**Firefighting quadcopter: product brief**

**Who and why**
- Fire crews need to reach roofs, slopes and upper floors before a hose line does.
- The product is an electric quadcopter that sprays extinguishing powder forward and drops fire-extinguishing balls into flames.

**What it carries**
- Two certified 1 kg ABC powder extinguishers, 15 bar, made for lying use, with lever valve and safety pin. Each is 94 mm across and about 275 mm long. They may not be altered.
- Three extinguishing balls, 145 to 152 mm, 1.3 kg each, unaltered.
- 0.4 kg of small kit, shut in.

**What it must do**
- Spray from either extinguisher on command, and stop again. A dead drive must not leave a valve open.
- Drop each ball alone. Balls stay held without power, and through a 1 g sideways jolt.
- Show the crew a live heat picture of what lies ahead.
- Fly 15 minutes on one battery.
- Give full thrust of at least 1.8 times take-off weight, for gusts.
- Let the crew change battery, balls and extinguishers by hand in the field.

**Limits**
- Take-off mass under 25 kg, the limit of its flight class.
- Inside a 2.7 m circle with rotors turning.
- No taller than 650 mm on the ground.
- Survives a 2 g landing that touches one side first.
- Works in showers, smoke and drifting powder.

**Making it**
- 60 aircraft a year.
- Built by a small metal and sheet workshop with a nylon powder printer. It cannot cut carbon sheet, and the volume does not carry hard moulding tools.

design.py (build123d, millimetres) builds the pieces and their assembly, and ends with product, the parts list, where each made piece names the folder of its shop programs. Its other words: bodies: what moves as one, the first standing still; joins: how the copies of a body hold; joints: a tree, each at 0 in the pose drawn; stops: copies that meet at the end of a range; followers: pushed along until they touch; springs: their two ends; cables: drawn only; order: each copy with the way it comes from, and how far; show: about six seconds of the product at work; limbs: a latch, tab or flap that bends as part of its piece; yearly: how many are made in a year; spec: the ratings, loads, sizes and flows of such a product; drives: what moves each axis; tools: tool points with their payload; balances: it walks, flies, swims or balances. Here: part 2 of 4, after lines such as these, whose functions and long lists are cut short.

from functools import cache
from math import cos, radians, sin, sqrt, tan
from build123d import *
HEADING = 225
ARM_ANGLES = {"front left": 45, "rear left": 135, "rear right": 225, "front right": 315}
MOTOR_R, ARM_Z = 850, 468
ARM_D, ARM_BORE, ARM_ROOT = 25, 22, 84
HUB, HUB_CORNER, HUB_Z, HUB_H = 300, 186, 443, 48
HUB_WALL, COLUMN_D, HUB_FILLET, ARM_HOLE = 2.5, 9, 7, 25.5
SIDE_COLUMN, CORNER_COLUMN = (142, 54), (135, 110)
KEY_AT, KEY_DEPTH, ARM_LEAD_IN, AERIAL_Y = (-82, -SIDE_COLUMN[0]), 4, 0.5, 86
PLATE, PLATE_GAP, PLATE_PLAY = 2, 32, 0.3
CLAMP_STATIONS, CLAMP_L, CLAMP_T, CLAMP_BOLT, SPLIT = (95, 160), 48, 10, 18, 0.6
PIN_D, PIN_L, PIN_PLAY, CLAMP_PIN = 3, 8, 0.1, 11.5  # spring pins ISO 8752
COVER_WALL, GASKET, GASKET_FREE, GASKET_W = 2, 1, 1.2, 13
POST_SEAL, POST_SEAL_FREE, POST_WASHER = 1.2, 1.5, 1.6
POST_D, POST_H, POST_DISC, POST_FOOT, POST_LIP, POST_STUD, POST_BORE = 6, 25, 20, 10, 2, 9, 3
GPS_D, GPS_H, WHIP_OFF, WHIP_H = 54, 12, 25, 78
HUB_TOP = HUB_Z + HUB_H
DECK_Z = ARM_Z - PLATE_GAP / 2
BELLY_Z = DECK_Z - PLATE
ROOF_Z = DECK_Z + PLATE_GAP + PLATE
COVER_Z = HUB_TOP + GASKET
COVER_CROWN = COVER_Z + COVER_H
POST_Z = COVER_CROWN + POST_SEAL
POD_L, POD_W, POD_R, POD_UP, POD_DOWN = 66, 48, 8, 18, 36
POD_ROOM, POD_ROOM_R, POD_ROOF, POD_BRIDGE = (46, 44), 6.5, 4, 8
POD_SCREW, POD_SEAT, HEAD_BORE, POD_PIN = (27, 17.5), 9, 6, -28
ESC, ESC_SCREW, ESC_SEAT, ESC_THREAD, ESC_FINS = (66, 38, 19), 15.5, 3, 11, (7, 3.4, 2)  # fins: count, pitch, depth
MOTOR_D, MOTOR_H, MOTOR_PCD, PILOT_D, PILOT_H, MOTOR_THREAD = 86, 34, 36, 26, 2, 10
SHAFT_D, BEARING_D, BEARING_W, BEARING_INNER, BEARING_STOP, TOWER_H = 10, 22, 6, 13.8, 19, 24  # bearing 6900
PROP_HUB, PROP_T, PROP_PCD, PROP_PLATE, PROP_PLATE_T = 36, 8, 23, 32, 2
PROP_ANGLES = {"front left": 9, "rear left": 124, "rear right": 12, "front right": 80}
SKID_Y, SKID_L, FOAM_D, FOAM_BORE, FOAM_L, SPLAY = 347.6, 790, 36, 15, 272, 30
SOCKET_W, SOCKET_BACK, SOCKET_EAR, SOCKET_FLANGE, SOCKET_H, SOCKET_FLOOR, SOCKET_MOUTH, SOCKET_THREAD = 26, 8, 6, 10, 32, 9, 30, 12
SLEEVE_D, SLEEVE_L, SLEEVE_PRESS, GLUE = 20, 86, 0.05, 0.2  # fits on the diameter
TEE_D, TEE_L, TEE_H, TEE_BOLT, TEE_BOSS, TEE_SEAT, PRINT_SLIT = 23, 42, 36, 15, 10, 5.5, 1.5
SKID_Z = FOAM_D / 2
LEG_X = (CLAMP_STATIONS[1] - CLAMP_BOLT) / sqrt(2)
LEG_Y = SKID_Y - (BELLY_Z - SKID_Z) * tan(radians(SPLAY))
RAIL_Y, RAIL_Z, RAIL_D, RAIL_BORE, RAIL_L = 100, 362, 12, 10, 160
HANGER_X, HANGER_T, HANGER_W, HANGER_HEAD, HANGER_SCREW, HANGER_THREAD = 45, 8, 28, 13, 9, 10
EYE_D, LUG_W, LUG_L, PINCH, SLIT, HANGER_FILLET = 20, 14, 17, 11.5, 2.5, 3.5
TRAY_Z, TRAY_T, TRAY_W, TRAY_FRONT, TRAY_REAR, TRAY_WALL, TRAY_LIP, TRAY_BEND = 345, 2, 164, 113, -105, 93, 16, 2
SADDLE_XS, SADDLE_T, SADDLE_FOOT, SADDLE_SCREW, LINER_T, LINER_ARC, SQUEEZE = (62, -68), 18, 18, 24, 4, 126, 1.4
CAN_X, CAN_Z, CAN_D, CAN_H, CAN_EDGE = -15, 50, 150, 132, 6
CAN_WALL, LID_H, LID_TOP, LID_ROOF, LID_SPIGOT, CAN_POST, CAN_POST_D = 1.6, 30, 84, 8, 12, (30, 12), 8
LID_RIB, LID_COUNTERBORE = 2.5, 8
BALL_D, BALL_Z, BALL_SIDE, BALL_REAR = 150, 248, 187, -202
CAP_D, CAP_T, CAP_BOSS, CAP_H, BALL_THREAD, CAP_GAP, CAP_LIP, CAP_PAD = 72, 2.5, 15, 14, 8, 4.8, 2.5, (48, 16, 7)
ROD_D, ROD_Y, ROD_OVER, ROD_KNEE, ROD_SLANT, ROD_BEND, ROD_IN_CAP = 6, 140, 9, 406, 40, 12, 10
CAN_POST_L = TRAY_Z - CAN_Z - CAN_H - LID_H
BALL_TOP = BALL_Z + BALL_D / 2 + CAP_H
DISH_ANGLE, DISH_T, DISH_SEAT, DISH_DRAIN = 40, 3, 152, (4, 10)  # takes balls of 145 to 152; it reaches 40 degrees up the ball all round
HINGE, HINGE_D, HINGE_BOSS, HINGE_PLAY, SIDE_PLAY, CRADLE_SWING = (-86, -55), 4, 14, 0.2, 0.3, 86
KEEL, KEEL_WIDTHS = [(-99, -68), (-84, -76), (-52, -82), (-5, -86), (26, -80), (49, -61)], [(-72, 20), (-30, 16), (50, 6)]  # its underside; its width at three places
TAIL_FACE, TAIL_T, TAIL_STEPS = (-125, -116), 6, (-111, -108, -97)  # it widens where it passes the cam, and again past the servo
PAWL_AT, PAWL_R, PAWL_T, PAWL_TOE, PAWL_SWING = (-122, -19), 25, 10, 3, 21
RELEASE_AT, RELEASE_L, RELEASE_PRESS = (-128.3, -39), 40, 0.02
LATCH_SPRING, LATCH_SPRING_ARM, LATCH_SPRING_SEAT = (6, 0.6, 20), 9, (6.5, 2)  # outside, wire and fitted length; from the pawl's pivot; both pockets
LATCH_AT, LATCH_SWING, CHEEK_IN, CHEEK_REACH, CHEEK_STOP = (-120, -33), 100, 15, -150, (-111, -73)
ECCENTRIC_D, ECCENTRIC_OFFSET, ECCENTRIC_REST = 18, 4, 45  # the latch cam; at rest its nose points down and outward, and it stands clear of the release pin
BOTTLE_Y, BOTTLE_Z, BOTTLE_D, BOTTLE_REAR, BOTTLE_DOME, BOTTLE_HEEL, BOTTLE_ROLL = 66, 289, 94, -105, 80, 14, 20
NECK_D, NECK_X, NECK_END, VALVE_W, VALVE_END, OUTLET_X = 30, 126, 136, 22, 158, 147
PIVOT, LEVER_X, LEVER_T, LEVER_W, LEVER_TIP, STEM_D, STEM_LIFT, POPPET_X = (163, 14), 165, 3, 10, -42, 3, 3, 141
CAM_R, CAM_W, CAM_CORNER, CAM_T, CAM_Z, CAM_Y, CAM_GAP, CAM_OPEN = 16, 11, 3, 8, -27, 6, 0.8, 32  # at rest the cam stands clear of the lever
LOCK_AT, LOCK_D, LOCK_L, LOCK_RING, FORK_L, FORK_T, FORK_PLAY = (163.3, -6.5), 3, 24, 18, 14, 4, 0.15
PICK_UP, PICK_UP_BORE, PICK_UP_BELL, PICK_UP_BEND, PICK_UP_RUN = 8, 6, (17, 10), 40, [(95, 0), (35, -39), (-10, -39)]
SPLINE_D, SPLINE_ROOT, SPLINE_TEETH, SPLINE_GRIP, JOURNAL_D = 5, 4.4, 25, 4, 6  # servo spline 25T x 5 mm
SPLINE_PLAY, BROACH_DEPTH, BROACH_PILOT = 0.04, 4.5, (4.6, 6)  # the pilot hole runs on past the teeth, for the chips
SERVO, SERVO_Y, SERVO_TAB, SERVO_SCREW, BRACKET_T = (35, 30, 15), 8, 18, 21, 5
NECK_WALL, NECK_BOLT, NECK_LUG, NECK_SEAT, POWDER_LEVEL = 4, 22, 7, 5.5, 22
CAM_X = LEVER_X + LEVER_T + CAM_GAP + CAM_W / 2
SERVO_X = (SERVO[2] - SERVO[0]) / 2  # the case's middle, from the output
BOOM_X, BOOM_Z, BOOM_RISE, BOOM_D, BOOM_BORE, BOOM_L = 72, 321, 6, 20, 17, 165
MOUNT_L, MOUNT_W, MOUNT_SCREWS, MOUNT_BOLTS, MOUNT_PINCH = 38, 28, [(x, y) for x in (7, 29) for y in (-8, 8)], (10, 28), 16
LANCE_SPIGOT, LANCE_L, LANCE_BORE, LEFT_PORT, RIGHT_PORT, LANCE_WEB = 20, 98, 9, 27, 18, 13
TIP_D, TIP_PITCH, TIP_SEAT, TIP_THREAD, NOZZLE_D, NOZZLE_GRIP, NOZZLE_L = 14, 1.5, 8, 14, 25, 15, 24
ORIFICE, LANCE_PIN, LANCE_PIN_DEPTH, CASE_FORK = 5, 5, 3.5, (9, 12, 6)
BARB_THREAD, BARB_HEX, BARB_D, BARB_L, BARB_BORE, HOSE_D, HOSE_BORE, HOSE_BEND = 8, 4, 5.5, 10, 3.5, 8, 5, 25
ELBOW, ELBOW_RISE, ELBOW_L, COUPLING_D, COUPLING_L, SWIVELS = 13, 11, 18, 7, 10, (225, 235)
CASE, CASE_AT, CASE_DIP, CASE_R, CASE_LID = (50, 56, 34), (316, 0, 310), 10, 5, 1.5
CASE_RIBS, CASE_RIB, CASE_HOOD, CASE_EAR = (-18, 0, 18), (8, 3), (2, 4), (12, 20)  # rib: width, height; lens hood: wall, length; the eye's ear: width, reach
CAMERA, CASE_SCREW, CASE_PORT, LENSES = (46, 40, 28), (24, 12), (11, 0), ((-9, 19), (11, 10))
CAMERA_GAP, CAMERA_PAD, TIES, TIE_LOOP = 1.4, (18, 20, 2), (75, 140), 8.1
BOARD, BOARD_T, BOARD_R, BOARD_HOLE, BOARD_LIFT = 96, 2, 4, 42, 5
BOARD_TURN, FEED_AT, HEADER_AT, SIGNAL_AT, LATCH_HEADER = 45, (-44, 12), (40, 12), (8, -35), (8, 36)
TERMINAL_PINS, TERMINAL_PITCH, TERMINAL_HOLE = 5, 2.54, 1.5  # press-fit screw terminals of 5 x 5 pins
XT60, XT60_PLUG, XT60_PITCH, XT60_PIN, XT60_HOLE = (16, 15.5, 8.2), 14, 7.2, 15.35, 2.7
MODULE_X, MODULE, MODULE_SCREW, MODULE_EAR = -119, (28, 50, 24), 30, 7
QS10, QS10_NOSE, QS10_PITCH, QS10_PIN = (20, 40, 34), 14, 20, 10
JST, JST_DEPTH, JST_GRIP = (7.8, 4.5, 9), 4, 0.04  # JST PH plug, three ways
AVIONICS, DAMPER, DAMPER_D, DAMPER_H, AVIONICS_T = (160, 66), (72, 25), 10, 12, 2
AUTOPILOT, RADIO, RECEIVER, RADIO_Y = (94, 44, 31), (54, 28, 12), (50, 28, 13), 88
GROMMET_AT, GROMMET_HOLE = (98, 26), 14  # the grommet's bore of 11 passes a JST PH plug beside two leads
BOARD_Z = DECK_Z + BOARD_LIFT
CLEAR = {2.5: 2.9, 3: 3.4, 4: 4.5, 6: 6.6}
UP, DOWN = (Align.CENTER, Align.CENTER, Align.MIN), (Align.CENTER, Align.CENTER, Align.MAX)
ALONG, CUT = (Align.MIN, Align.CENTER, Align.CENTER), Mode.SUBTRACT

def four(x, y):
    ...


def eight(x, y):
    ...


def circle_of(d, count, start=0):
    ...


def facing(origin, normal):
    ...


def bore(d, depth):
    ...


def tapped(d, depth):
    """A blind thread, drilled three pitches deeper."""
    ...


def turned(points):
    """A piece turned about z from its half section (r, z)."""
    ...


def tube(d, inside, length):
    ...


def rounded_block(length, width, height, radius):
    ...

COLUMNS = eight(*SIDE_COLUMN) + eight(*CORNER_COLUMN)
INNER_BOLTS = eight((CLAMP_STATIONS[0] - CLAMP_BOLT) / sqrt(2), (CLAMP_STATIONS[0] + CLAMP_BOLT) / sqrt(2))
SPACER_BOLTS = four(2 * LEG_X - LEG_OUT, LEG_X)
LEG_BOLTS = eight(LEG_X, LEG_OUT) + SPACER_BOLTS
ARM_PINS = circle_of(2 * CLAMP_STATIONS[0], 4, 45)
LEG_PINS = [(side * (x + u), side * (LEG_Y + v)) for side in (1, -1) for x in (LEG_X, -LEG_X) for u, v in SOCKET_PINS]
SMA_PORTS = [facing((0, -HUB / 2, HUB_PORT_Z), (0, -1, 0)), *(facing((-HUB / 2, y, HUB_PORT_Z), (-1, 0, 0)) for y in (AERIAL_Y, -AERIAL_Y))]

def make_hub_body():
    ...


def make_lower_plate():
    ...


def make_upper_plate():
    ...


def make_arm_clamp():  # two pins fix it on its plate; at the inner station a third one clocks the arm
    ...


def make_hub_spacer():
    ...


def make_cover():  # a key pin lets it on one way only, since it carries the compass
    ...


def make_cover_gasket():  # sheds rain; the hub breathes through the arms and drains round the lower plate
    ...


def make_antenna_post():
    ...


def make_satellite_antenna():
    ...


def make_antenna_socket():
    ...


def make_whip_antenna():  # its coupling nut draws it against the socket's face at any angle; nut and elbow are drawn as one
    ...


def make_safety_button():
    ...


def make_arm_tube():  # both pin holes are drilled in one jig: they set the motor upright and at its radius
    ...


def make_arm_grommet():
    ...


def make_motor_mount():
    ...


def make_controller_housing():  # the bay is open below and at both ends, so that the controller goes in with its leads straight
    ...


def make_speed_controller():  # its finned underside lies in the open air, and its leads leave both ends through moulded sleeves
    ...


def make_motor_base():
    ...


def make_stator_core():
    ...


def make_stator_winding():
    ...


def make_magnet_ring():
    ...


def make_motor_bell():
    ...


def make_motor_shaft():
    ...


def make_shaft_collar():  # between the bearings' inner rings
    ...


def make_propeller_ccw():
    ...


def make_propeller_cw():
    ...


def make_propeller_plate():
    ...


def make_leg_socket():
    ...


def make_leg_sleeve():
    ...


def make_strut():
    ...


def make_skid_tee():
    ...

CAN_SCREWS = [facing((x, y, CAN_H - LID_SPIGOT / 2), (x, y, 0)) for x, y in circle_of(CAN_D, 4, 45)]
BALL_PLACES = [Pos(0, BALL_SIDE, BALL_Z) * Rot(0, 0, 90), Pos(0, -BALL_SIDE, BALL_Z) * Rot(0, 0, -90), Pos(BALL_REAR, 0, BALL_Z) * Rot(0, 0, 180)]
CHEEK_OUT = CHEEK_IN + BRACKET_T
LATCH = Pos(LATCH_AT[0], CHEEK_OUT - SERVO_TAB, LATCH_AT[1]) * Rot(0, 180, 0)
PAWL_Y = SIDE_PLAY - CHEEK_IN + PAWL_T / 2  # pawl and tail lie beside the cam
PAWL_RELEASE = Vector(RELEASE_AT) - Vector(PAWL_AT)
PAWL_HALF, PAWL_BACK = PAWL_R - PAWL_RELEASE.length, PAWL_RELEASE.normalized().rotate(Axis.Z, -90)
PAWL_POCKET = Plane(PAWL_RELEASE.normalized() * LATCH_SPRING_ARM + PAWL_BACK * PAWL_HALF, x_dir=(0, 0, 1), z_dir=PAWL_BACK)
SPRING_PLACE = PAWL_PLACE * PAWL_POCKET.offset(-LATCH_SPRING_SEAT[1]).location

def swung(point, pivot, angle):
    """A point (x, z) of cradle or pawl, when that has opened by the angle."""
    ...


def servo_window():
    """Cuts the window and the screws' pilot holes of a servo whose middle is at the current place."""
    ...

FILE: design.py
def holder_cheeks():
    """Two cheeks for the pins of cradle and pawl. One carries the servo, the other's edge stops the shut pawl; a block seats its spring and stops it open, and a web stops the open cradle."""
    (x, z), boss, rim, roof = HINGE, HINGE_BOSS / 2, CAN_Z + CAN_H - BALL_Z + 0.5, CAN_Z + CAN_H + LID_H - BALL_Z
    servo, reach, high, crown = LATCH_AT[0] - SERVO_X, SERVO_SCREW + 4, LATCH_AT[1] + SERVO[2] / 2 + 4, PAWL_AT[1] + boss
    shut, wide, under = RELEASE_AT[0] + HINGE_D / 2, swung(RELEASE_AT, PAWL_AT, PAWL_SWING).X - PAWL_HALF, RELEASE_AT[1] - HINGE_D
    foot = [(CHEEK_REACH, rim), (CHEEK_STOP[0], rim), CHEEK_STOP, (x - boss, CHEEK_STOP[1]), (x + boss, z - boss / 2), (x + boss, z + boss / 2)]
    keel = [swung(point, HINGE, CRADLE_SWING) for point in KEEL[1:3]]
    pocket = SPRING_PLACE * Pos(0, 0, LATCH_SPRING[2] - LATCH_SPRING_SEAT[1]) * Rot(180, 0, 0)
    lower, upper = sorted(((pocket * Pos(0, side * PAWL_T / 2)).position for side in (1, -1)), key=lambda p: p.Z)
    with BuildPart() as cheeks:
        with BuildSketch(Plane.XZ.offset(CHEEK_IN)):
            Polygon(*foot, (PAWL_AT[0] + boss, crown), (shut, crown), (shut, under), (CHEEK_REACH, under), align=None)
            with Locations(LATCH_AT):
                Circle(HEAD_BORE / 2, mode=CUT)  # the cam screw's way in
        extrude(amount=BRACKET_T)
        with BuildSketch(Plane.XZ.offset(-CHEEK_OUT)):
            Polygon(*foot, (servo + reach, high), (PAWL_AT[0] + boss, crown), (shut, crown), (servo - reach, high), (CHEEK_REACH, roof), align=None)
            with Locations((servo, LATCH_AT[1])):
                servo_window()
        extrude(amount=BRACKET_T)
        with Locations(facing((PAWL_AT[0], CHEEK_IN, PAWL_AT[1]), (0, -1, 0))):
            Cylinder(HINGE_D, 2 * (CHEEK_IN - SIDE_PLAY) - PAWL_T, align=UP)
        with BuildSketch(Plane.XZ.offset(-PAWL_Y)):
            Polygon((CHEEK_REACH, rim), (wide, rim), (wide, LATCH_AT[1]), (lower.X, lower.Z), (upper.X, upper.Z), (CHEEK_REACH, upper.Z + 2), align=None)
        extrude(amount=PAWL_T / 2, both=True)
        with Locations(pocket):
            bore(*LATCH_SPRING_SEAT)
        with BuildSketch(Plane.XZ):
            Polygon((CHEEK_REACH, rim + 2), (CHEEK_REACH, rim), (CHEEK_STOP[0], rim), CHEEK_STOP, (x, CHEEK_STOP[1]), (x, rim - 2), (CHEEK_STOP[0], rim + 2), align=None)
            Polygon(keel[0], keel[1], keel[1] + (30, 0), keel[0] + (30, 0), align=None, mode=CUT)
        extrude(amount=CHEEK_IN, both=True)
        with Locations([(u, 0, w) for u, w in (HINGE, PAWL_AT)]):
            Cylinder((HINGE_D + HINGE_PLAY) / 2, 2 * CHEEK_OUT, rotation=(90, 0, 0), mode=CUT)
    return cheeks.part


def make_canister_lid():  # also carries the three ball cradles; each cheek runs on inside as a rib
    r, spigot, top = CAN_D / 2, CAN_D / 2 - CAN_WALL - 0.2, CAN_H + LID_H
    cheeks, holders = holder_cheeks(), [Pos(-CAN_X, 0, -CAN_Z) * place for place in BALL_PLACES]
    with BuildPart() as room:
        add(turned([(0, CAN_H - LID_SPIGOT), (spigot - 2.5, CAN_H - LID_SPIGOT), (spigot - 2.5, CAN_H + 2), (LID_TOP / 2 + 3, top - LID_ROOF), (0, top - LID_ROOF)]))
        for holder in holders[1:]:
            with Locations([holder * Pos(CHEEK_REACH, side * (CHEEK_IN + BRACKET_T / 2), CAN_Z + top - BALL_Z) for side in (1, -1)]):
                Box(2 * CAN_D, LID_RIB, LID_H + LID_SPIGOT, align=DOWN, mode=CUT)
        with Locations([(x, y, top) for x, y in four(*CAN_POST)]):
            bore(LID_COUNTERBORE + 2 * LID_RIB, LID_H + LID_SPIGOT)
    with BuildPart() as lid:
        add(turned([(0, top), (LID_TOP / 2, top), (r, CAN_H + 2), (r, CAN_H), (spigot, CAN_H), (spigot, CAN_H - LID_SPIGOT + 1), (spigot - 1, CAN_H - LID_SPIGOT), (0, CAN_H - LID_SPIGOT)]))
        with Locations(holders):
            add(cheeks)
        add(room.part, mode=CUT)
        with Locations([plane.offset(spigot - r - 1) for plane in CAN_SCREWS]):
            Cylinder(4.5, 7, align=DOWN)
        with Locations([plane.offset(spigot - r) for plane in CAN_SCREWS]):
            bore(4, 8)
        with Locations([facing((x, y, top - LID_ROOF), (0, 0, -1)) for x, y in four(*CAN_POST)]):
            bore(CLEAR[4], LID_ROOF)
            Cylinder(LID_COUNTERBORE / 2, LID_H + LID_SPIGOT - LID_ROOF, align=UP, mode=CUT)
    return lid.part


def make_canister_post():
    with BuildPart() as post:
        Cylinder(CAN_POST_D / 2, CAN_POST_L, align=UP)
        chamfer(post.edges().filter_by(GeomType.CIRCLE), 0.5)
        with Locations(facing((0, 0, 0), (0, 0, -1)), facing((0, 0, CAN_POST_L), (0, 0, 1))):
            tapped(4, 10)
    return post.part


def make_fire_ball():
    with BuildPart() as ball:
        Sphere(BALL_D / 2)
    return ball.part


def make_ball_cradle():  # a cup under the unaltered ball, on a deep keel; the pawl stands on its tail, and the ball's weight throws it open
    (x, z), seat, catch, half = HINGE, DISH_SEAT / 2, PAWL_AT[1] - PAWL_R, CHEEK_IN - SIDE_PLAY
    centre, hub, narrow, broad = (DISH_SEAT - BALL_D) / 2, x + HINGE_BOSS / 2, PAWL_T - half, CHEEK_OUT - SERVO_TAB + SERVO_Y - 2 * SIDE_PLAY
    rim = Vector(sin(radians(DISH_ANGLE)), -cos(radians(DISH_ANGLE)))
    edge = rim * (seat + DISH_T / 2) + (0, centre)
    with BuildPart() as cradle:
        with BuildSketch(Plane.XZ):
            Polygon(*KEEL, (edge.X - DISH_T, edge.Y), (-edge.X, edge.Y), (x, z + HINGE_BOSS / 2), (TAIL_FACE[1], catch), (TAIL_FACE[0], catch), (TAIL_FACE[0], catch - TAIL_T), align=None)
        extrude(amount=half, both=True)
        with BuildSketch():
            Polygon((TAIL_FACE[0], -half), (hub, -half), *((u, -width / 2) for u, width in KEEL_WIDTHS), *((u, width / 2) for u, width in KEEL_WIDTHS[::-1]), (hub, half),
                    (TAIL_STEPS[2], half), (TAIL_STEPS[2], broad), (TAIL_STEPS[1], broad), (TAIL_STEPS[0], narrow), (TAIL_FACE[0], narrow), align=None)
        extrude(amount=-BALL_D, mode=Mode.INTERSECT)
        with BuildSketch(Plane.XZ):
            with Locations((0, centre)):
                Circle(seat + DISH_T)
                Polygon((0, 0), (0, -BALL_D), rim * BALL_D, align=None, mode=Mode.INTERSECT)
        revolve(axis=Axis.Z)
        with Locations((0, 0, centre)):
            Sphere(seat, mode=CUT)
        with Locations((x, 0, z)):
            Cylinder((HINGE_D + HINGE_PLAY) / 2, 2 * CHEEK_IN, rotation=(90, 0, 0), mode=CUT)
        with Locations((0, -DISH_DRAIN[1]), (0, DISH_DRAIN[1])):
            bore(DISH_DRAIN[0], BALL_D)
    return cradle.part


def pawl_outline():
    """The foot is an arc about the pivot, so that the tail's load doesn't turn it; the closing tail runs down the front and pushes it aside."""
    toe, heel, back = (PAWL_TOE, -sqrt(PAWL_R ** 2 - PAWL_TOE ** 2)), PAWL_RELEASE.normalized() * PAWL_R, PAWL_BACK * PAWL_HALF
    with BuildSketch() as outline:
        with BuildLine():
            RadiusArc(toe, heel, PAWL_R)
            RadiusArc(heel, PAWL_RELEASE + back, PAWL_HALF)
            Line(PAWL_RELEASE + back, back)
            RadiusArc(back, (PAWL_HALF, 0), PAWL_HALF)
            Line((PAWL_HALF, 0), toe)
        make_face()
    return outline.sketch


def make_latch_pawl():
    with BuildPart() as pawl:
        extrude(pawl_outline(), PAWL_T / 2, both=True)
        Cylinder((HINGE_D + HINGE_PLAY / 2) / 2, PAWL_T, mode=CUT)
        with Locations(PAWL_RELEASE):
            Cylinder((HINGE_D - RELEASE_PRESS) / 2, PAWL_T, mode=CUT)
        with Locations(PAWL_POCKET):
            bore(*LATCH_SPRING_SEAT)
    return pawl.part


def make_release_pin():  # the cam presses its inner end, a finger its outer end
    r = HINGE_D / 2
    return turned([(0, 0), (r - 0.2, 0), (r, 0.6), (r, RELEASE_L - 0.6), (r - 0.2, RELEASE_L), (0, RELEASE_L)])


def make_latch_spring():
    outside, wire, fitted = LATCH_SPRING
    return tube(outside, outside - 2 * wire, fitted)


HINGE_GROOVE = 2 * CHEEK_OUT + SIDE_PLAY


def make_cradle_pin():
    r, groove, end = HINGE_D / 2, -HINGE_GROOVE, -HINGE_GROOVE - 2.7
    return turned([(0, 1), (r + 1, 1), (r + 1, 0), (r, 0), (r, groove), (1.6, groove), (1.6, groove - 0.65), (r, groove - 0.65), (r, end + 0.5), (r - 0.5, end), (0, end)])


def make_ball_cap():  # its lip and the cup's rim shut the ball in, and a foam ring steadies it; screwed up or down to suit the ball, and held there by the nylon patch on its rod's thread
    r = BALL_D / 2
    with BuildPart() as cap:
        with BuildSketch(mode=Mode.PRIVATE) as recess:
            Circle(r + CAP_GAP)
            Rectangle(CAP_PAD[0] + 2, 2 * BALL_D, mode=Mode.INTERSECT)
        with BuildSketch(Plane.XZ):
            Circle(r + CAP_GAP + CAP_T)
            Rectangle(CAP_BOSS / 2, r + CAP_H, align=Align.MIN)
            Rectangle(CAP_D / 2, r + CAP_H, align=Align.MIN, mode=Mode.INTERSECT)
            Circle(r + CAP_LIP, mode=CUT)
            add(recess.sketch, mode=CUT)
        revolve(axis=Axis.Z)
        with Locations((0, 0, r + CAP_H)):
            bore(ROD_D + 1, CAP_H)
    return cap.part


def make_cap_pad():
    r = BALL_D / 2 + CAP_GAP
    with BuildPart() as pad:
        with BuildSketch(Plane.XZ):
            Circle(r)
            Circle(r - CAP_PAD[2], mode=CUT)
            with Locations((CAP_PAD[1] / 2, 0)):
                Rectangle((CAP_PAD[0] - CAP_PAD[1]) / 2, r, align=Align.MIN, mode=Mode.INTERSECT)
        revolve(axis=Axis.Z)
    return pad.part


ROD_PATH = [(0, ROD_Y, DECK_Z + ROD_OVER), (0, ROD_Y, ROD_KNEE), (0, BALL_SIDE, ROD_KNEE - (BALL_SIDE - ROD_Y) / tan(radians(ROD_SLANT))), (0, BALL_SIDE, BALL_TOP - ROD_IN_CAP)]


def make_ball_hanger():  # clamped in the lower plate; it carries only the cap
    with BuildPart() as hanger:
        with BuildLine():
            FilletPolyline(*ROD_PATH, radius=ROD_BEND)
        with BuildSketch(facing(ROD_PATH[0], (0, 0, -1))):
            Circle(ROD_D / 2)
        sweep()
    return hanger.part


# Extinguishers and their valve drives

def bottle_body(inset):
    r, neck = BOTTLE_D / 2 - inset, NECK_D / 2 - 4 * inset
    with BuildPart() as body:
        with BuildSketch():
            with BuildLine():
                FilletPolyline((BOTTLE_REAR + inset, 0), (BOTTLE_REAR + inset, r), (BOTTLE_DOME, r), radius=BOTTLE_HEEL - inset)
                dome = RadiusArc((BOTTLE_DOME, r), (BOTTLE_DOME + sqrt(r * r - neck * neck), neck), r)
                Polyline(dome @ 1, (NECK_END, neck), (NECK_END, 0), (BOTTLE_REAR + inset, 0))
            make_face()
        revolve(axis=Axis.X)
    return body.part


def make_bottle():
    with BuildPart() as bottle:
        add(bottle_body(0))
        add(bottle_body(1), mode=CUT)
    return bottle.part


PICK_UP_PATH = [(NECK_X - PICK_UP_BELL[1], 0, 0), *((x, 0, z) for x, z in PICK_UP_RUN)]


def pick_up_body(inset):
    r = PICK_UP / 2 - inset
    with BuildPart() as body:
        with BuildLine():
            FilletPolyline(*PICK_UP_PATH, radius=PICK_UP_BEND)
        with BuildSketch(facing(PICK_UP_PATH[0], (1, 0, 0))):
            Circle(r)
        sweep()
        with Locations(facing(PICK_UP_PATH[0], (1, 0, 0))):
            Cone(r, PICK_UP_BELL[0] / 2 - inset, PICK_UP_BELL[1], align=UP)
    return body.part


def make_pick_up_tube():  # from both inlets of the valve to the low side of the lying bottle
    with BuildPart() as pick_up:
        add(pick_up_body(0))
        add(pick_up_body((PICK_UP - PICK_UP_BORE) / 2), mode=CUT)
    return pick_up.part


def make_powder_charge():  # settled, under its nitrogen
    with BuildPart() as charge:
        add(bottle_body(1))
        split(bisect_by=Plane.XY.offset(POWDER_LEVEL), keep=Keep.BOTTOM)
        split(bisect_by=Plane.YZ.offset(PICK_UP_PATH[0][0]), keep=Keep.BOTTOM)
        add(pick_up_body(0), mode=CUT)
    return charge.part


def barb(start):
    """A hose tail along z."""
    r = BARB_D / 2
    return turned([(0, start), (r, start), (r, start + BARB_L - 2), (r - 0.5, start + BARB_L), (0, start + BARB_L)])


OUTLET = facing((OUTLET_X, -VALVE_W / 2, 0), (0, -1, 0))


def make_valve_head():
    with BuildPart() as head:
        with Locations((NECK_END, 0, 0)):
            Box(VALVE_END - NECK_END, VALVE_W, VALVE_W, align=ALONG)
        chamfer(head.edges().filter_by(Axis.X), 2)
        with Locations(facing((NECK_END, 0, 0), (1, 0, 0))):
            Cylinder(NECK_D / 2 - 4, NECK_END - NECK_X, align=DOWN)
        with Locations((OUTLET_X - 1, 0, VALVE_W / 2)):
            Cylinder(9, 8, align=UP)  # pressure gauge
        with Locations([(VALVE_END - 2, y, (PIVOT[1] + LOCK_AT[1]) / 2) for y in (-7, 7)]):
            Box(PIVOT[0] - VALVE_END + 6, 3.6, PIVOT[1] - LOCK_AT[1] + 7, align=ALONG)
        with Locations((LOCK_AT[0], 0, LOCK_AT[1])):
            Cylinder(LOCK_D / 2 + 0.05, LOCK_L, rotation=(90, 0, 0), mode=CUT)
        with Locations((PIVOT[0], 0, PIVOT[1])):
            Cylinder(1.5, 17, rotation=(90, 0, 0))
        with Locations(OUTLET):
            Cylinder(5, BARB_HEX, align=UP)
            add(barb(BARB_HEX))
        with Locations(OUTLET.offset(BARB_HEX + BARB_L)):
            bore(BARB_BORE, BARB_HEX + BARB_L + VALVE_W / 2)
        for x, d, depth in ((POPPET_X, 14, POPPET_X - NECK_X - 2), (OUTLET_X + 4, 7, OUTLET_X + 4 - POPPET_X), (VALVE_END, STEM_D + 0.05, 10)):
            with Locations(facing((x, 0, 0), (1, 0, 0))):
                bore(d, depth)
        with Locations([facing((NECK_X + 2, 0, z), (1, 0, 0)) for z in (-5, 5)]):
            bore(3.5, 2)
    return head.part


def make_valve_stem():
    with BuildPart() as stem:
        with BuildSketch():
            with BuildLine():
                Polyline((LEVER_X, 0), (POPPET_X - 8, 0), (POPPET_X - 8, 2.1), (POPPET_X - 3, 2.1), (POPPET_X - 3, 4.5), (POPPET_X, 4.5), (POPPET_X, STEM_D / 2), (VALVE_END + STEM_LIFT, STEM_D / 2),
                         (VALVE_END + STEM_LIFT, 3.5), (LEVER_X - 3.5, 3.5))
                RadiusArc((LEVER_X - 3.5, 3.5), (LEVER_X, 0), 3.5)
            make_face()
        revolve(axis=Axis.X)
    return stem.part


SPRING_FROM, SPRING_TO = NECK_X + 2, POPPET_X - 3


def make_valve_spring():
    return tube(6, 4.4, SPRING_TO - SPRING_FROM)


def make_valve_lever():
    with BuildPart() as lever:
        with BuildSketch(Plane.XZ):
            Polygon((LEVER_X, PIVOT[1]), (LEVER_X, LEVER_TIP), (LEVER_X + 1, LEVER_TIP), (LEVER_X + LEVER_T, LEVER_TIP + 5), (LEVER_X + LEVER_T, PIVOT[1]), align=None)
            with Locations(PIVOT):
                Circle(4.5)
                Circle(1.55, mode=CUT)
        extrude(amount=LEVER_W / 2, both=True)
    return lever.part


def make_safety_pin():  # blocks the lever, and is pulled before take-off
    with BuildPart() as pin:
        Cylinder(LOCK_D / 2, LOCK_L, rotation=(90, 0, 0))
        with Locations((0, LOCK_L / 2 + LOCK_RING / 2 - 1.5, 0)):
            Torus(LOCK_RING / 2, 0.8)
    return pin.part


def neck_half():
    """Half a collar on the bottle's neck, on the side of +y."""
    with BuildPart() as half:
        with BuildSketch(Plane.YZ.offset(NECK_X)):
            Circle(NECK_D / 2 + NECK_WALL)
            RectangleRounded(2 * NECK_LUG, 2 * NECK_BOLT + 9, 1)
            Circle(NECK_D / 2, mode=CUT)
            with Locations((SPLIT / 2, 0)):
                Rectangle(NECK_D, 2 * NECK_D, align=(Align.MIN, Align.CENTER), mode=Mode.INTERSECT)
        extrude(amount=NECK_END - NECK_X)
    return half.part


NECK_BOLTS = [((NECK_X + NECK_END) / 2, z) for z in (-NECK_BOLT, NECK_BOLT)]


def make_neck_cap():
    with BuildPart() as cap:
        add(neck_half())
        with Locations([facing((x, NECK_LUG, z), (0, 1, 0)) for x, z in NECK_BOLTS]):
            bore(3, NECK_LUG)
    return cap.part


def make_servo_bracket():  # a fork on two flats of the valve head clocks it
    flat = VALVE_W / 2 + FORK_PLAY
    nose, low, high = CAM_X + SERVO_X + SERVO_SCREW + 4, CAM_Z - SERVO[2] / 2 - 4, CAM_Z + SERVO[2] / 2 + 5
    with BuildPart() as bracket:
        add(neck_half())
        with BuildSketch(Plane.XZ.offset(-SERVO_TAB)):
            Polygon((NECK_X, -8), (NECK_X, low + 8), (NECK_END, low), (nose, low), (nose, high), (OUTLET_X + 10, high), (NECK_END, -8), align=None)
            with Locations((CAM_X + SERVO_X, CAM_Z)):
                servo_window()
        extrude(amount=BRACKET_T)
        with BuildSketch(Plane.YZ.offset(NECK_END)):
            Polygon((flat, flat), (SERVO_TAB, flat), (SERVO_TAB, -flat - FORK_T), (-FORK_T, -flat - FORK_T), (-FORK_T, -flat - 0.5), (0.5 - FORK_T, -flat), (flat, -flat), align=None)
        extrude(amount=FORK_L)
        with Locations((NECK_X, NECK_LUG - 1, -NECK_BOLT - 4.5)):
            Box(NECK_END - NECK_X, SERVO_TAB - NECK_LUG, 11, align=Align.MIN)
        with Locations([facing((x, NECK_SEAT, z), (0, 1, 0)) for x, z in NECK_BOLTS]):
            bore(CLEAR[3], NECK_SEAT)
            Cylinder(3.1, SERVO_TAB, align=UP, mode=CUT)
    return bracket.part


SERVO_SOCKET = Plane((SERVO_X - SERVO[0] / 2, SERVO_Y + SERVO[1] - 8, 0), x_dir=(0, 1, 0), z_dir=(-1, 0, 0))


def make_servo_case():  # the output lies along y
    with BuildPart() as case:
        with Locations((SERVO_X, SERVO_Y, 0)):
            Box(*SERVO, align=(Align.CENTER, Align.MIN, Align.CENTER))
        with BuildSketch(Plane.XZ.offset(-SERVO_TAB)):
            with Locations((SERVO_X, 0)):
                RectangleRounded(2 * SERVO_SCREW + 7, SERVO[2] - 1, 2)
                with Locations((-SERVO_SCREW, 0), (SERVO_SCREW, 0)):
                    Circle(1.2, mode=CUT)
        extrude(amount=-2)
        with Locations(facing((0, SERVO_Y, 0), (0, -1, 0))):
            bore(JOURNAL_D + 0.1, 6)
        with Locations(SERVO_SOCKET):
            Box(*JST[:2], JST_DEPTH, align=DOWN, mode=CUT)
    return case.part


def spline_points(play=0):
    tips, roots = circle_of(SPLINE_D + play, SPLINE_TEETH), circle_of(SPLINE_ROOT + play, SPLINE_TEETH, 180 / SPLINE_TEETH)
    return [point for tooth in zip(tips, roots) for point in tooth]


def make_servo_output():  # the cam screw draws the cam against its shoulder, at z = 0
    with BuildPart() as output:
        with BuildSketch():
            Polygon(*spline_points(), align=None)
        extrude(amount=-SPLINE_GRIP)
        Cylinder(JOURNAL_D / 2, SERVO_Y + 6 - CAM_Y, align=UP)
        with Locations(facing((0, 0, -SPLINE_GRIP), (0, 0, -1))):
            bore(2.5, 6)
    return output.part


def cam_outline():
    with BuildSketch() as outline:
        Circle(CAM_R)
        Rectangle(CAM_R, CAM_W, align=(Align.MIN, Align.CENTER), mode=Mode.INTERSECT)
        fillet([v for v in outline.vertices() if v.X > 1 and abs(v.Y) > 1], CAM_CORNER)
        Circle(CAM_W / 2)
    return outline.sketch


def eccentric_outline():
    with BuildSketch() as outline:
        with Locations((ECCENTRIC_OFFSET, 0)):
            Circle(ECCENTRIC_D / 2)
    return outline.sketch


def splined_cam(outline):
    """A cam that is broached to the servo's spline."""
    with BuildPart() as cam:
        extrude(outline, CAM_T, dir=(0, 0, -1))
        bore(CLEAR[2.5], CAM_T)
        bore(*BROACH_PILOT)
        with BuildSketch():
            Polygon(*spline_points(SPLINE_PLAY), align=None)
        extrude(amount=-BROACH_DEPTH, mode=CUT)
    return cam.part


def make_valve_cam():  # its flank presses the valve's lever, far from dead centre
    return splined_cam(cam_outline())


def make_latch_cam():  # an eccentric: it spreads the pawl's stroke over the servo's travel, and its full throw ends short of the pawl's stop
    return splined_cam(eccentric_outline())


# Lance, hoses and camera

BOOM = Pos(BOOM_X, 0, BOOM_Z) * Rot(0, -BOOM_RISE, 0)
LANCE = BOOM * Pos(BOOM_L, 0, 0)
PORTS = {"left": LANCE * Pos(LEFT_PORT, 0, -BOOM_D / 2) * Rot(180, 0, 0) * Rot(0, 0, SWIVELS[0]), "right": LANCE * Pos(RIGHT_PORT, -BOOM_D / 2, 0) * Rot(90, 0, 0) * Rot(0, 0, SWIVELS[1])}
BOTTLES = {side: Pos(0, y, BOTTLE_Z) * Rot(BOTTLE_ROLL, 0, 0) for side, y in (("left", BOTTLE_Y), ("right", -BOTTLE_Y))}
HOSE_RUNS = {"left": (42, [(200, 20, 275)], 34), "right": (36, [(190, -108, 285)], 36)}  # straight from the valve, corners, straight into the coupling
CAMERA_AT = Pos(*CASE_AT) * Rot(0, CASE_DIP, 0)
LIE = Rot(0, 90, 0)


def make_boom_mount():
    with BuildPart() as mount:
        with Locations((0, 0, TRAY_Z - BOOM_Z)):
            Box(MOUNT_L, MOUNT_W, TRAY_Z - BOOM_Z - 2, align=(Align.MIN, Align.CENTER, Align.MAX))
        with Locations(Rot(0, -BOOM_RISE, 0)):
            with Locations(Pos(1, 0, 0) * LIE):
                Cylinder(MOUNT_W / 2 - 0.5, MOUNT_L - 2, align=UP)
            with Locations((1, 0, 0)):
                Box(MOUNT_L - 2, LUG_W, MOUNT_PINCH + 5, align=(Align.MIN, Align.CENTER, Align.MAX))
            Cylinder(BOOM_D / 2, 3 * MOUNT_L, rotation=(0, 90, 0), mode=CUT)
            Box(3 * MOUNT_L, PRINT_SLIT, 2 * MOUNT_PINCH, align=DOWN, mode=CUT)
            with Locations([(x, 0, -MOUNT_PINCH) for x in MOUNT_BOLTS]):
                Cylinder(CLEAR[3] / 2, MOUNT_W, rotation=(90, 0, 0), mode=CUT)
        with Locations([(x, y, TRAY_Z - BOOM_Z) for x, y in MOUNT_SCREWS]):
            bore(5, 10)
    return mount.part


def make_boom_tube():
    return tube(BOOM_D, BOOM_BORE, BOOM_L)


LANCE_TIP = LANCE_L + TIP_SEAT + TIP_THREAD


def lance_section():
    spigot, r, tip = (BOOM_BORE - GLUE) / 2, BOOM_D / 2, TIP_D / 2
    return [(0, -LANCE_SPIGOT), (spigot - 0.8, -LANCE_SPIGOT), (spigot, 0.8 - LANCE_SPIGOT), (spigot, 0), (r, 0), (r, LANCE_L), (tip, LANCE_L),
            (tip, LANCE_TIP - 1), (tip - 1, LANCE_TIP), (0, LANCE_TIP)]

LANCE_PORTS = [facing((BOOM_D / 2, 0, LEFT_PORT), (1, 0, 0)), facing((0, -BOOM_D / 2, RIGHT_PORT), (0, -1, 0))]
LANCE_KEY = facing((BOOM_D / 2, 0, LANCE_L - LANCE_PIN), (1, 0, 0))


def make_lance():
    with BuildPart() as lance:
        add(turned(lance_section()))
        with Locations((0, 0, LANCE_TIP)):
            bore(LANCE_BORE, LANCE_TIP - LANCE_WEB)
        with Locations(LANCE_PORTS):
            bore(BARB_THREAD, BOOM_D / 2)
        with Locations(LANCE_KEY):
            bore(PIN_D, LANCE_PIN_DEPTH)
    return lance.part


def nozzle_section():
    r, deep = NOZZLE_D / 2, TIP_THREAD + 3
    return [(TIP_D / 2, 0), (r - 0.5, 0), (r, 0.5), (r, NOZZLE_GRIP), (ORIFICE / 2 + 3, NOZZLE_L), (ORIFICE / 2, NOZZLE_L), (ORIFICE / 2, deep + 3), (TIP_D / 2 - TIP_PITCH / 2, deep + 3),
            (TIP_D / 2 - TIP_PITCH / 2, deep), (TIP_D / 2, deep)]


def make_nozzle_head():  # knurled, to come off by hand for cleaning
    return turned(nozzle_section())


COUPLING = facing((ELBOW_L, 0, ELBOW_RISE), (1, 0, 0))


def make_check_valve():  # a swivel elbow with a quick coupling; its duckbill, which keeps one bottle out of the other, is undrawn
    with BuildPart() as fitting:
        with BuildSketch():
            RegularPolygon(6, 6, major_radius=False)
        extrude(amount=BARB_HEX)
        Cylinder(BARB_THREAD / 2, 5, align=DOWN)
        Cylinder(ELBOW / 2 - 1, ELBOW_RISE, align=UP)
        with Locations(COUPLING):
            Cylinder(ELBOW / 2, ELBOW_L + ELBOW / 2, align=DOWN)
            bore(COUPLING_D, COUPLING_L)
            bore(HOSE_BORE, ELBOW_L + HOSE_BORE / 2)
        with Locations((0, 0, ELBOW_RISE)):
            bore(HOSE_BORE - 0.5, ELBOW_RISE + 5)
    return fitting.part


def make_hose_barb():  # the coupling's plug, which stays on the hose
    with BuildPart() as fitting:
        Cylinder(5, BARB_HEX, align=UP)
        add(barb(BARB_HEX))
        Cylinder(COUPLING_D / 2, COUPLING_L, align=DOWN)
        Hole(BARB_BORE / 2)
    return fitting.part


def hose_ends(side):
    return [BOTTLES[side] * OUTLET.location * Pos(0, 0, BARB_HEX), PORTS[side] * COUPLING.location * Pos(0, 0, BARB_HEX)]


def hose(side):
    start, end = (Plane(place) for place in hose_ends(side))
    first, corners, last = HOSE_RUNS[side]
    with BuildPart() as run:
        with BuildLine():
            FilletPolyline(start.origin, start.origin + start.z_dir * first, *corners, end.origin + end.z_dir * last, end.origin, radius=HOSE_BEND)
        with BuildSketch(start):
            Circle(HOSE_D / 2)
            Circle(HOSE_BORE / 2, mode=CUT)
        sweep()
    return run.part


def make_left_hose():
    return hose("left")


def make_right_hose():
    return hose("right")


def make_hose_clip():
    with BuildPart() as clip:
        with BuildSketch():
            Circle(HOSE_D / 2 + 0.5)
            with Locations((0, HOSE_D / 2 + 2)):
                RectangleRounded(9, 5, 1)
            Circle(HOSE_D / 2 - 0.1, mode=CUT)
        extrude(amount=7)
    return clip.part


def make_cable_tie():
    with BuildPart() as tie:
        with BuildSketch():
            for grow, mode in ((1, Mode.ADD), (0, CUT)):
                Circle(BOOM_D / 2 + grow, mode=mode)
                with Locations((TIE_LOOP, TIE_LOOP)):
                    Circle(1.8 + grow, mode=mode)
            Circle(BOOM_D / 2, mode=CUT)
        extrude(amount=1.25, both=True)
    return tie.part


CASE_EYE = CAMERA_AT.inverse() * LANCE * Pos(LANCE_L, 0, 0) * LIE
CASE_BACK = Plane.YZ.offset(-CASE[0] / 2)
CAMERA_SOCKET = CASE_BACK.location * Pos(*CASE_PORT, CAMERA_GAP) * Rot(180, 0, 0)


def make_camera_case():  # a fork behind its eye takes the lance's pin, and keeps the aim
    with BuildPart() as case:
        with BuildSketch(CASE_BACK):
            RectangleRounded(*CASE[1:], CASE_R)
        extrude(amount=CASE[0])
        chamfer(case.edges().group_by(Axis.X)[-1], 1.5)
        with BuildSketch(*(Plane.YZ.offset(x) for x in CASE_RIBS)):
            with Locations((0, -CASE_RIB[1])):
                RectangleRounded(CASE[1] + 2 * CASE_RIB[1], CASE[2], CASE_R + CASE_RIB[1])
        extrude(amount=CASE_RIB[0] / 2, both=True)
        with Locations(facing((CASE[0] / 2, LENSES[0][0], 0), (1, 0, 0))):
            Cylinder(LENSES[0][1] / 2 + CASE_HOOD[0], CASE_HOOD[1], align=UP)
        with BuildSketch(Plane(CASE_EYE)):
            with Locations((14, 0)):
                SlotCenterToCenter(28, NOZZLE_D)
            Rectangle(2 * 27, NOZZLE_D, mode=Mode.INTERSECT)
            RectangleRounded(2 * CASE_EAR[1], CASE_EAR[0], 3)
            Circle(TIP_D / 2 + 0.15, mode=CUT)
        extrude(amount=TIP_SEAT)
        with Locations(CASE_EYE * Pos(BOOM_D / 2 + 0.3, 0, 0)):
            Box(CASE_FORK[2], CASE_FORK[1], CASE_FORK[0], align=(Align.MIN, Align.CENTER, Align.MAX))
            with Locations((0, 0, PIN_D - LANCE_PIN)):
                Box(CASE_FORK[2], PIN_D + PIN_PLAY, CASE_FORK[0], align=(Align.MIN, Align.CENTER, Align.MAX), mode=CUT)
        with BuildSketch(CASE_BACK):
            RectangleRounded(CAMERA[1] + 0.6, CAMERA[2] + 0.6, 2)
        extrude(amount=CAMERA[0] + CAMERA_GAP, mode=CUT)
        for y, d in LENSES:
            with Locations(facing((CASE[0] / 2 + CASE_HOOD[1], y, 0), (1, 0, 0))):
                bore(d + 0.5, CASE[0] / 2)
        with Locations([facing((-CASE[0] / 2, y, z), (-1, 0, 0)) for y, z in four(*CASE_SCREW)]):
            bore(1.7, 8)
    return case.part


def make_camera_lid():
    with BuildPart() as lid:
        with BuildSketch():
            RectangleRounded(*CASE[1:], CASE_R)
            with Locations(four(*CASE_SCREW)):
                Circle(1.2, mode=CUT)
            with Locations(CASE_PORT):
                Circle(GROMMET_HOLE / 2, mode=CUT)
        extrude(amount=CASE_LID)
    return lid.part


def make_camera():
    with BuildPart() as camera:
        with BuildSketch(CASE_BACK.offset(CAMERA_GAP)):
            RectangleRounded(*CAMERA[1:], 2)
        extrude(amount=CAMERA[0])
        for y, d in LENSES:
            with Locations(facing((CASE[0] / 2 - 0.5, y, 0), (1, 0, 0))):
                Cylinder(d / 2, 6, align=DOWN)
        with Locations(CAMERA_SOCKET):
            Box(*JST[:2], JST_DEPTH, align=DOWN, mode=CUT)
    return camera.part


# Electronics

def make_power_board():
    with BuildPart() as board:
        with BuildSketch():
            RectangleRounded(BOARD, BOARD, BOARD_R)
            with Locations(four(BOARD_HOLE, BOARD_HOLE)):
                Circle(1.6, mode=CUT)
            with Locations(eight(BOARD / 2 - XT60_PIN, XT60_PITCH / 2)):
                Circle(XT60_HOLE / 2, mode=CUT)
            with Locations([Vector(FEED_AT[0], side * FEED_AT[1]).rotate(Axis.Z, -BOARD_TURN) for side in (1, -1)]):
                with GridLocations(TERMINAL_PITCH, TERMINAL_PITCH, TERMINAL_PINS, TERMINAL_PINS):
                    Circle(TERMINAL_HOLE / 2, mode=CUT)
        extrude(amount=BOARD_T)
    return board.part


def make_arm_socket():
    with BuildPart() as socket:
        Box(*XT60, align=(Align.MAX, Align.CENTER, Align.MIN))
        chamfer(socket.edges().filter_by(Axis.X).group_by(Axis.Y)[-1], 2.5)
        with Locations([facing((0, y, XT60[2] / 2), (1, 0, 0)) for y in (-XT60_PITCH / 2, XT60_PITCH / 2)]):
            bore(3.5, 7)
    return socket.part


def make_arm_plug():
    with BuildPart() as plug:
        Box(XT60_PLUG, *XT60[1:], align=(Align.MIN, Align.CENTER, Align.MIN))
        chamfer(plug.edges().filter_by(Axis.X).group_by(Axis.Y)[-1], 2.5)
        with Locations([facing((0, y, XT60[2] / 2), (1, 0, 0)) for y in (-XT60_PITCH / 2, XT60_PITCH / 2)]):
            Cylinder(1.76, 6.5, align=DOWN)
    return plug.part


QS10_PINS = [(0, -QS10_PITCH / 2), (0, QS10_PITCH / 2)]


def make_power_module():
    with BuildPart() as module:
        add(rounded_block(*MODULE, 2))
        with BuildSketch():
            SlotCenterToCenter(2 * MODULE_SCREW, 9, rotation=90)
        extrude(amount=MODULE_EAR)
        with Locations([(0, y, MODULE_EAR) for y in (-MODULE_SCREW, MODULE_SCREW)]):
            bore(3, MODULE_EAR)
        Box(QS10[0] + 2, QS10[1] + 2, PLATE + 1, align=DOWN)
        with Locations((0, 0, QS10_NOSE - PLATE - 1)):
            Box(QS10[0] - 2, QS10[1] - 2, QS10_NOSE, align=DOWN, mode=CUT)
            with Locations(QS10_PINS):
                Cylinder(QS10_PIN / 2 + 0.01, QS10_NOSE - 1, align=DOWN)
    return module.part


def make_battery_plug():
    with BuildPart() as plug:
        Box(*QS10, align=DOWN)
        chamfer(plug.edges().filter_by(Axis.Z).group_by(Axis.Y)[-1], 3)
        Box(QS10[0] - 2.2, QS10[1] - 2.2, QS10_NOSE - 0.5, align=UP)
        with Locations([(x, y, QS10_NOSE) for x, y in QS10_PINS]):
            bore(QS10_PIN, QS10_NOSE)
    return plug.part


def make_lead_plug():
    with BuildPart() as plug:
        with Locations((0, 0, -JST_DEPTH)):
            Box(JST[0] + JST_GRIP, *JST[1:], align=UP)
    return plug.part


def make_avionics_tray():
    with BuildPart() as tray:
        with BuildSketch():
            RectangleRounded(*AVIONICS, 8)
            with Locations(four(*DAMPER)):
                Circle(CLEAR[3] / 2, mode=CUT)
        extrude(amount=AVIONICS_T)
    return tray.part


def make_damper():
    with BuildPart() as damper:
        Cylinder(DAMPER_D / 2, DAMPER_H, align=UP)
        with Locations(facing((0, 0, 0), (0, 0, -1)), facing((0, 0, DAMPER_H), (0, 0, 1))):
            bore(3, 5)
    return damper.part


def make_flight_controller():
    with BuildPart() as autopilot:
        add(rounded_block(*AUTOPILOT[:2], 17, 4))
        add(rounded_block(38, 38, AUTOPILOT[2], 3))
        with Locations([(x, y, 17) for x in (-38, -27, 27, 38) for y in (-13, 0, 13)]):
            Box(4.5, 10, 5, align=DOWN, mode=CUT)  # JST-GH sockets
    return autopilot.part


def make_telemetry_radio():
    return rounded_block(*RADIO, 2)


def make_receiver():
    return rounded_block(*RECEIVER, 2)


def make_grommet(hole, sheet):
    r = hole / 2
    return turned([(r - 1.5, -1.2), (r + 1.2, -1.2), (r + 1.2, 0), (r + 0.1, 0), (r + 0.1, sheet), (r + 1.2, sheet), (r + 1.2, sheet + 1.2), (r - 1.5, sheet + 1.2)])


# Standard parts

@cache
def make_cap_screw(d, length):
    head = {2.5: 4.5, 3: 5.5, 4: 7}[d]
    with BuildPart() as screw:
        Cylinder(head / 2, d, align=UP)
        Cylinder(d / 2, length, align=DOWN)
        with BuildSketch(Plane.XY.offset(d)):
            RegularPolygon(0.4 * d, 6, major_radius=False)
        extrude(amount=-0.55 * d, mode=CUT)
    return screw.part


@cache
def make_button_screw(d, length):
    head, high = {3: (5.7, 1.65), 4: (7.6, 2.2), 6: (10.5, 3.3)}[d]
    with BuildPart() as screw:
        add(turned([(0, -length), (d / 2, -length), (d / 2, 0), (head / 2, 0), (head / 2, 0.15 * high), (0.4 * head, 0.6 * high), (0.23 * head, high), (0, high)]))
        with BuildSketch(Plane.XY.offset(high)):
            RegularPolygon(0.31 * d, 6, major_radius=False)
        extrude(amount=-0.6 * high, mode=CUT)
    return screw.part


@cache
def make_tapping_screw(d, length):
    return turned([(0, -length), (0.1 * d, -length), (d / 2, 0.8 * d - length), (d / 2, 0), (0.95 * d, 0), (0.95 * d, 0.45 * d), (0.62 * d, 0.82 * d), (0, 0.82 * d)])


@cache
def make_nut(d, flats, high):
    with BuildPart() as nut:
        with BuildSketch():
            RegularPolygon(flats / 2, 6, major_radius=False)
            Circle(d / 2, mode=CUT)
        extrude(amount=high)
    return nut.part


@cache
def make_insert(d, length):
    return turned([(d / 2, 0), (d / 2, -length), (d / 2 + 0.5, -length), (d / 2 + 0.5, 0)])


def make_clinch_nut():
    return turned([(1.5, -0.9), (2.1, -0.9), (2.1, 0), (3.15, 0), (3.15, 1.5), (1.5, 1.5)])


def make_countersunk_screw():
    with BuildPart() as screw:
        add(turned([(0, -8), (1.5, -8), (1.5, -1.86), (3.36, 0), (0, 0)]))
        with BuildSketch():
            RegularPolygon(1, 6, major_radius=False)
        extrude(amount=-1.1, mode=CUT)
    return screw.part


def make_thumb_screw():  # DIN 464 M4 x 10; knurl undrawn
    return turned([(0, -10), (2, -10), (2, 0), (4, 0), (4, 6), (7.6, 6), (8, 6.4), (8, 9.1), (7.6, 9.5), (0, 9.5)])


@cache
def make_spring_pin():  # as fitted, its slot closed
    r = PIN_D / 2
    return turned([(r - 0.6, 0), (r - 0.25, 0), (r, -0.5), (r, 0.5 - PIN_L), (r - 0.25, -PIN_L), (r - 0.6, -PIN_L)])


def make_e_clip():
    with BuildPart() as clip:
        with BuildSketch():
            Circle(3.5)
            Circle(1.6, mode=CUT)
            Rectangle(3.5, 2.7, align=(Align.MIN, Align.CENTER), mode=CUT)
        extrude(amount=0.6)
    return clip.part


# Places

CRAFT = Rot(0, 0, HEADING)
FLIP = Rot(180, 0, 0)
TO_LEFT, TO_RIGHT = Rot(-90, 0, 0), Rot(90, 0, 0)
ARMS = [CRAFT * Rot(0, 0, angle) * Pos(0, 0, ARM_Z) for angle in ARM_ANGLES.values()]
PODS = [arm * Pos(MOTOR_R, 0, 0) for arm in ARMS]
MOTORS = [pod * Pos(0, 0, POD_UP) for pod in PODS]
ROTORS = [Pos(motor.position) * Rot(0, 0, PROP_ANGLES[name]) for name, motor in zip(ARM_ANGLES, MOTORS)]
SIDES = [CRAFT, CRAFT * Rot(0, 0, 180)]
SOCKETS = [side * Pos(x, LEG_Y, BELLY_Z) for side in SIDES for x in (LEG_X, -LEG_X)]
STRUTS = [socket * Rot(180 + SPLAY, 0, 0) * Pos(0, 0, SOCKET_FLOOR) for socket in SOCKETS]
TEES = [side * Pos(x, SKID_Y, SKID_Z) * Rot(SPLAY, 0, 0) for side in SIDES for x in (LEG_X, -LEG_X)]
SKID_ENDS = [side * Pos(0, SKID_Y, SKID_Z) * Rot(0, turn, 0) for side in SIDES for turn in (90, -90)]
HANGERS = [side * Pos(x, RAIL_Y, RAIL_Z) * Rot(0, 0, 90) * Rot(90, 0, 0) for side in SIDES for x in (HANGER_X, -HANGER_X)]
SADDLES = [CRAFT * Pos(x, 0, BOTTLE_Z) for x in SADDLE_XS]
SADDLE_EYES = [saddle * Pos(0, side * RAIL_Y, RAIL_Z - BOTTLE_Z + PINCH + 1) * Rot(-90 * side, 0, 0) for saddle in SADDLES for side in (1, -1)]
VALVES = [CRAFT * place for place in BOTTLES.values()]
CRADLES = [side * Pos(turn * x, BOTTLE_Y, BOTTLE_Z) for side, turn in zip(SIDES, (1, -1)) for x in SADDLE_XS]
CAN = CRAFT * Pos(CAN_X, 0, CAN_Z)
BALLS = [CRAFT * place for place in BALL_PLACES]
CHARGES = [valve * Rot(-BOTTLE_ROLL, 0, 0) for valve in VALVES]
SERVOS = [*(valve * Pos(CAM_X, 0, CAM_Z) for valve in VALVES), *(ball * LATCH for ball in BALLS)]
CAM_RESTS = [0] * len(VALVES) + [ECCENTRIC_REST] * len(BALLS)
CAM_SEATS = [servo * Pos(0, CAM_Y, 0) * TO_LEFT * Rot(0, 0, -90 - rest) for servo, rest in zip(SERVOS, CAM_RESTS)]
CRADLE_PINS, PAWL_PINS = ([ball * Pos(x, -CHEEK_OUT, z) * TO_RIGHT for ball in BALLS] for x, z in (HINGE, PAWL_AT))
LATCH_SPRINGS = [ball * SPRING_PLACE for ball in BALLS]
SMA_PLACES = [CRAFT * Pos(0, 0, HUB_Z) * port.location for port in SMA_PORTS]
AERIALS = [CRAFT * Pos(-HUB / 2 - WHIP_OFF, y, ARM_Z) * Rot(0, 0, -90) * Rot(0, 180, 0) for y in (AERIAL_Y, -AERIAL_Y)]
CLAMPS = [arm * Pos(r, 0, 0) * Rot(0, 0, 90) * Rot(turn, 0, 0) for turn in (90, -90) for arm in ARMS for r in CLAMP_STATIONS]
RECEIVER_X = HUB_WALL - HUB / 2 + RECEIVER[2] / 2
RECEIVER_AT = CRAFT * Pos(HUB_WALL - HUB / 2, 0, ARM_Z) * Plane.YZ.location
SOCKET_EDGES = [arm * Pos(BOARD / 2, 0, BOARD_Z + BOARD_T - ARM_Z) for arm in ARMS]
CASE_LID_AT = CRAFT * CAMERA_AT * CASE_BACK.location * Pos(0, 0, -CASE_LID)


def at(points, z, turn=Location()):
    return [CRAFT * Pos(x, y, z) * turn for x, y in points]


def round_motor(places, d, z, turn=Location()):
    return [place * Pos(x, y, z) * turn for place in places for x, y in circle_of(d, 4, 45)]


def copies(shape, places):
    return [place * shape for place in places]


if __name__ == "__main__":
    bearing_seats = [motor * Pos(0, 0, z) for motor in MOTORS for z in (-PILOT_H, TOWER_H - BEARING_W)]
    lock_nut_3, lock_nut_4 = make_nut(3, 5.5, 4), make_nut(4, 7, 5)
    assembly = Compound(children=[
        CRAFT * Pos(0, 0, BELLY_Z) * make_lower_plate(),  # Lower plate-1
        CRAFT * Pos(0, 0, HUB_Z) * make_hub_body(),  # Hub body-1
        *copies(make_button_screw(3, 10), at(eight(*SIDE_COLUMN), BELLY_Z, FLIP)),  # Hub screw
        CRAFT * Pos(0, 0, ROOF_Z - PLATE) * make_upper_plate(),  # Upper plate-1
        *copies(make_arm_clamp(), CLAMPS),  # Arm clamp
        *copies(make_spring_pin(), [clamp * Pos(x, -PLATE_GAP / 2 - PLATE, 0) * TO_RIGHT for clamp in CLAMPS for x in (-CLAMP_PIN, CLAMP_PIN)]),  # Clamp pin
        *copies(make_spring_pin(), at(ARM_PINS, ROOF_Z)),  # Arm pin
        *copies(make_hub_spacer(), at(SPACER_BOLTS, DECK_Z)),  # Hub spacer
        *copies(make_cap_screw(4, 45), at(LEG_BOLTS, ROOF_Z)),  # Leg bolt
        *copies(make_button_screw(4, 45), at(INNER_BOLTS, BELLY_Z, FLIP)),  # Clamp bolt
        *copies(lock_nut_4, at(INNER_BOLTS, ROOF_Z)),  # Clamp nut
        CRAFT * Pos(0, 0, HUB_TOP + (GASKET - GASKET_FREE) / 2) * make_cover_gasket(),  # Cover gasket-1
        CRAFT * Pos(0, 0, COVER_Z) * make_cover(),  # Cover-1
        *copies(make_cap_screw(3, 10), at(COLUMNS, COVER_Z + COVER_WALL)),  # Cover screw
        CRAFT * Pos(*KEY_AT, HUB_TOP - KEY_DEPTH + PIN_L) * make_spring_pin(),  # Cover pin-1
        CRAFT * Pos(0, 0, POST_Z - POST_SEAL_FREE) * tube(POST_FOOT, POST_D, POST_SEAL_FREE),  # Post seal-1
        CRAFT * Pos(0, 0, POST_Z) * make_antenna_post(),  # Antenna post-1
        CRAFT * Pos(0, 0, COVER_CROWN - COVER_WALL) * FLIP * tube(18, 6.4, POST_WASHER),  # Post washer-1
        CRAFT * Pos(0, 0, COVER_CROWN - COVER_WALL - POST_WASHER) * FLIP * make_nut(6, 10, 3),  # Post nut-1
        CRAFT * Pos(0, 0, POST_Z + POST_H) * make_satellite_antenna(),  # Satellite antenna-1
        *copies(make_antenna_socket(), SMA_PLACES),  # Antenna socket
        CRAFT * Pos(0, -HUB / 2 - WHIP_OFF, ARM_Z) * make_whip_antenna(),  # Whip antenna-1
        AERIALS[0] * make_whip_antenna(),  # Control antenna-1
        AERIALS[1] * make_whip_antenna(),  # Video antenna-1
        CRAFT * Pos(HUB / 2, 0, ARM_Z) * LIE * make_safety_button(),  # Safety button-1
        *copies(make_arm_tube(), [arm * Pos(ARM_ROOT, 0, 0) * LIE for arm in ARMS]),  # Arm tube
        *copies(make_arm_grommet(), [arm * Pos(r, 0, 0) * Rot(0, turn, 0) for arm in ARMS for r, turn in ((ARM_ROOT, -90), (MOTOR_R + POD_L / 2, 90))]),  # Arm grommet
        *copies(make_motor_mount(), PODS),  # Motor mount
        *copies(make_spring_pin(), [motor * Pos(POD_PIN, 0, 0) for motor in MOTORS]),  # Pod pin
        *copies(make_controller_housing(), PODS),  # Controller housing
        *copies(make_cap_screw(3, 16), [pod * Pos(x, y, -POD_SEAT) * FLIP for pod in PODS for x, y in four(*POD_SCREW)]),  # Pod screw
        *copies(make_speed_controller(), [pod * Pos(0, 0, -POD_DOWN) for pod in PODS]),  # Speed controller
        *copies(make_cap_screw(3, 25), [pod * Pos(0, y, ESC_SEAT - POD_DOWN) * FLIP for pod in PODS for y in (-ESC_SCREW, ESC_SCREW)]),  # Controller screw
        *copies(make_motor_base(), MOTORS),  # Motor base
        *copies(make_cap_screw(4, 12), round_motor(MOTORS, MOTOR_PCD, -POD_ROOF, FLIP)),  # Motor screw
        *copies(make_stator_core(), MOTORS),  # Stator core
        *copies(make_stator_winding(), MOTORS),  # Stator winding
        *copies(tube(BEARING_D, BEARING_INNER + 0.2, BEARING_W), bearing_seats),  # Bearing outer ring
        *copies(tube(BEARING_INNER, SHAFT_D, BEARING_W), bearing_seats),  # Bearing inner ring
        *copies(make_motor_bell(), ROTORS),  # Motor bell
        *copies(make_magnet_ring(), ROTORS),  # Magnet ring
        *copies(make_motor_shaft(), ROTORS),  # Motor shaft
        *copies(make_shaft_collar(), [rotor * Pos(0, 0, BEARING_W - PILOT_H) for rotor in ROTORS]),  # Shaft collar
        *copies(make_propeller_cw(), [rotor * Pos(0, 0, MOTOR_H) for rotor in ROTORS[0::2]]),  # Propeller CW
        *copies(make_propeller_ccw(), [rotor * Pos(0, 0, MOTOR_H) for rotor in ROTORS[1::2]]),  # Propeller CCW
        *copies(make_propeller_plate(), [rotor * Pos(0, 0, MOTOR_H + PROP_T) for rotor in ROTORS]),  # Propeller plate
        *copies(make_button_screw(3, 16), round_motor(ROTORS, PROP_PCD, MOTOR_H + PROP_T + PROP_PLATE_T)),  # Propeller screw
        *copies(make_leg_socket(), SOCKETS),  # Leg socket
        *copies(make_spring_pin(), at(LEG_PINS, DECK_Z)),  # Leg pin
        *copies(make_leg_sleeve(), STRUTS),  # Leg sleeve
        *copies(make_strut(), STRUTS),  # Strut
        *copies(make_skid_tee(), TEES),  # Skid tee
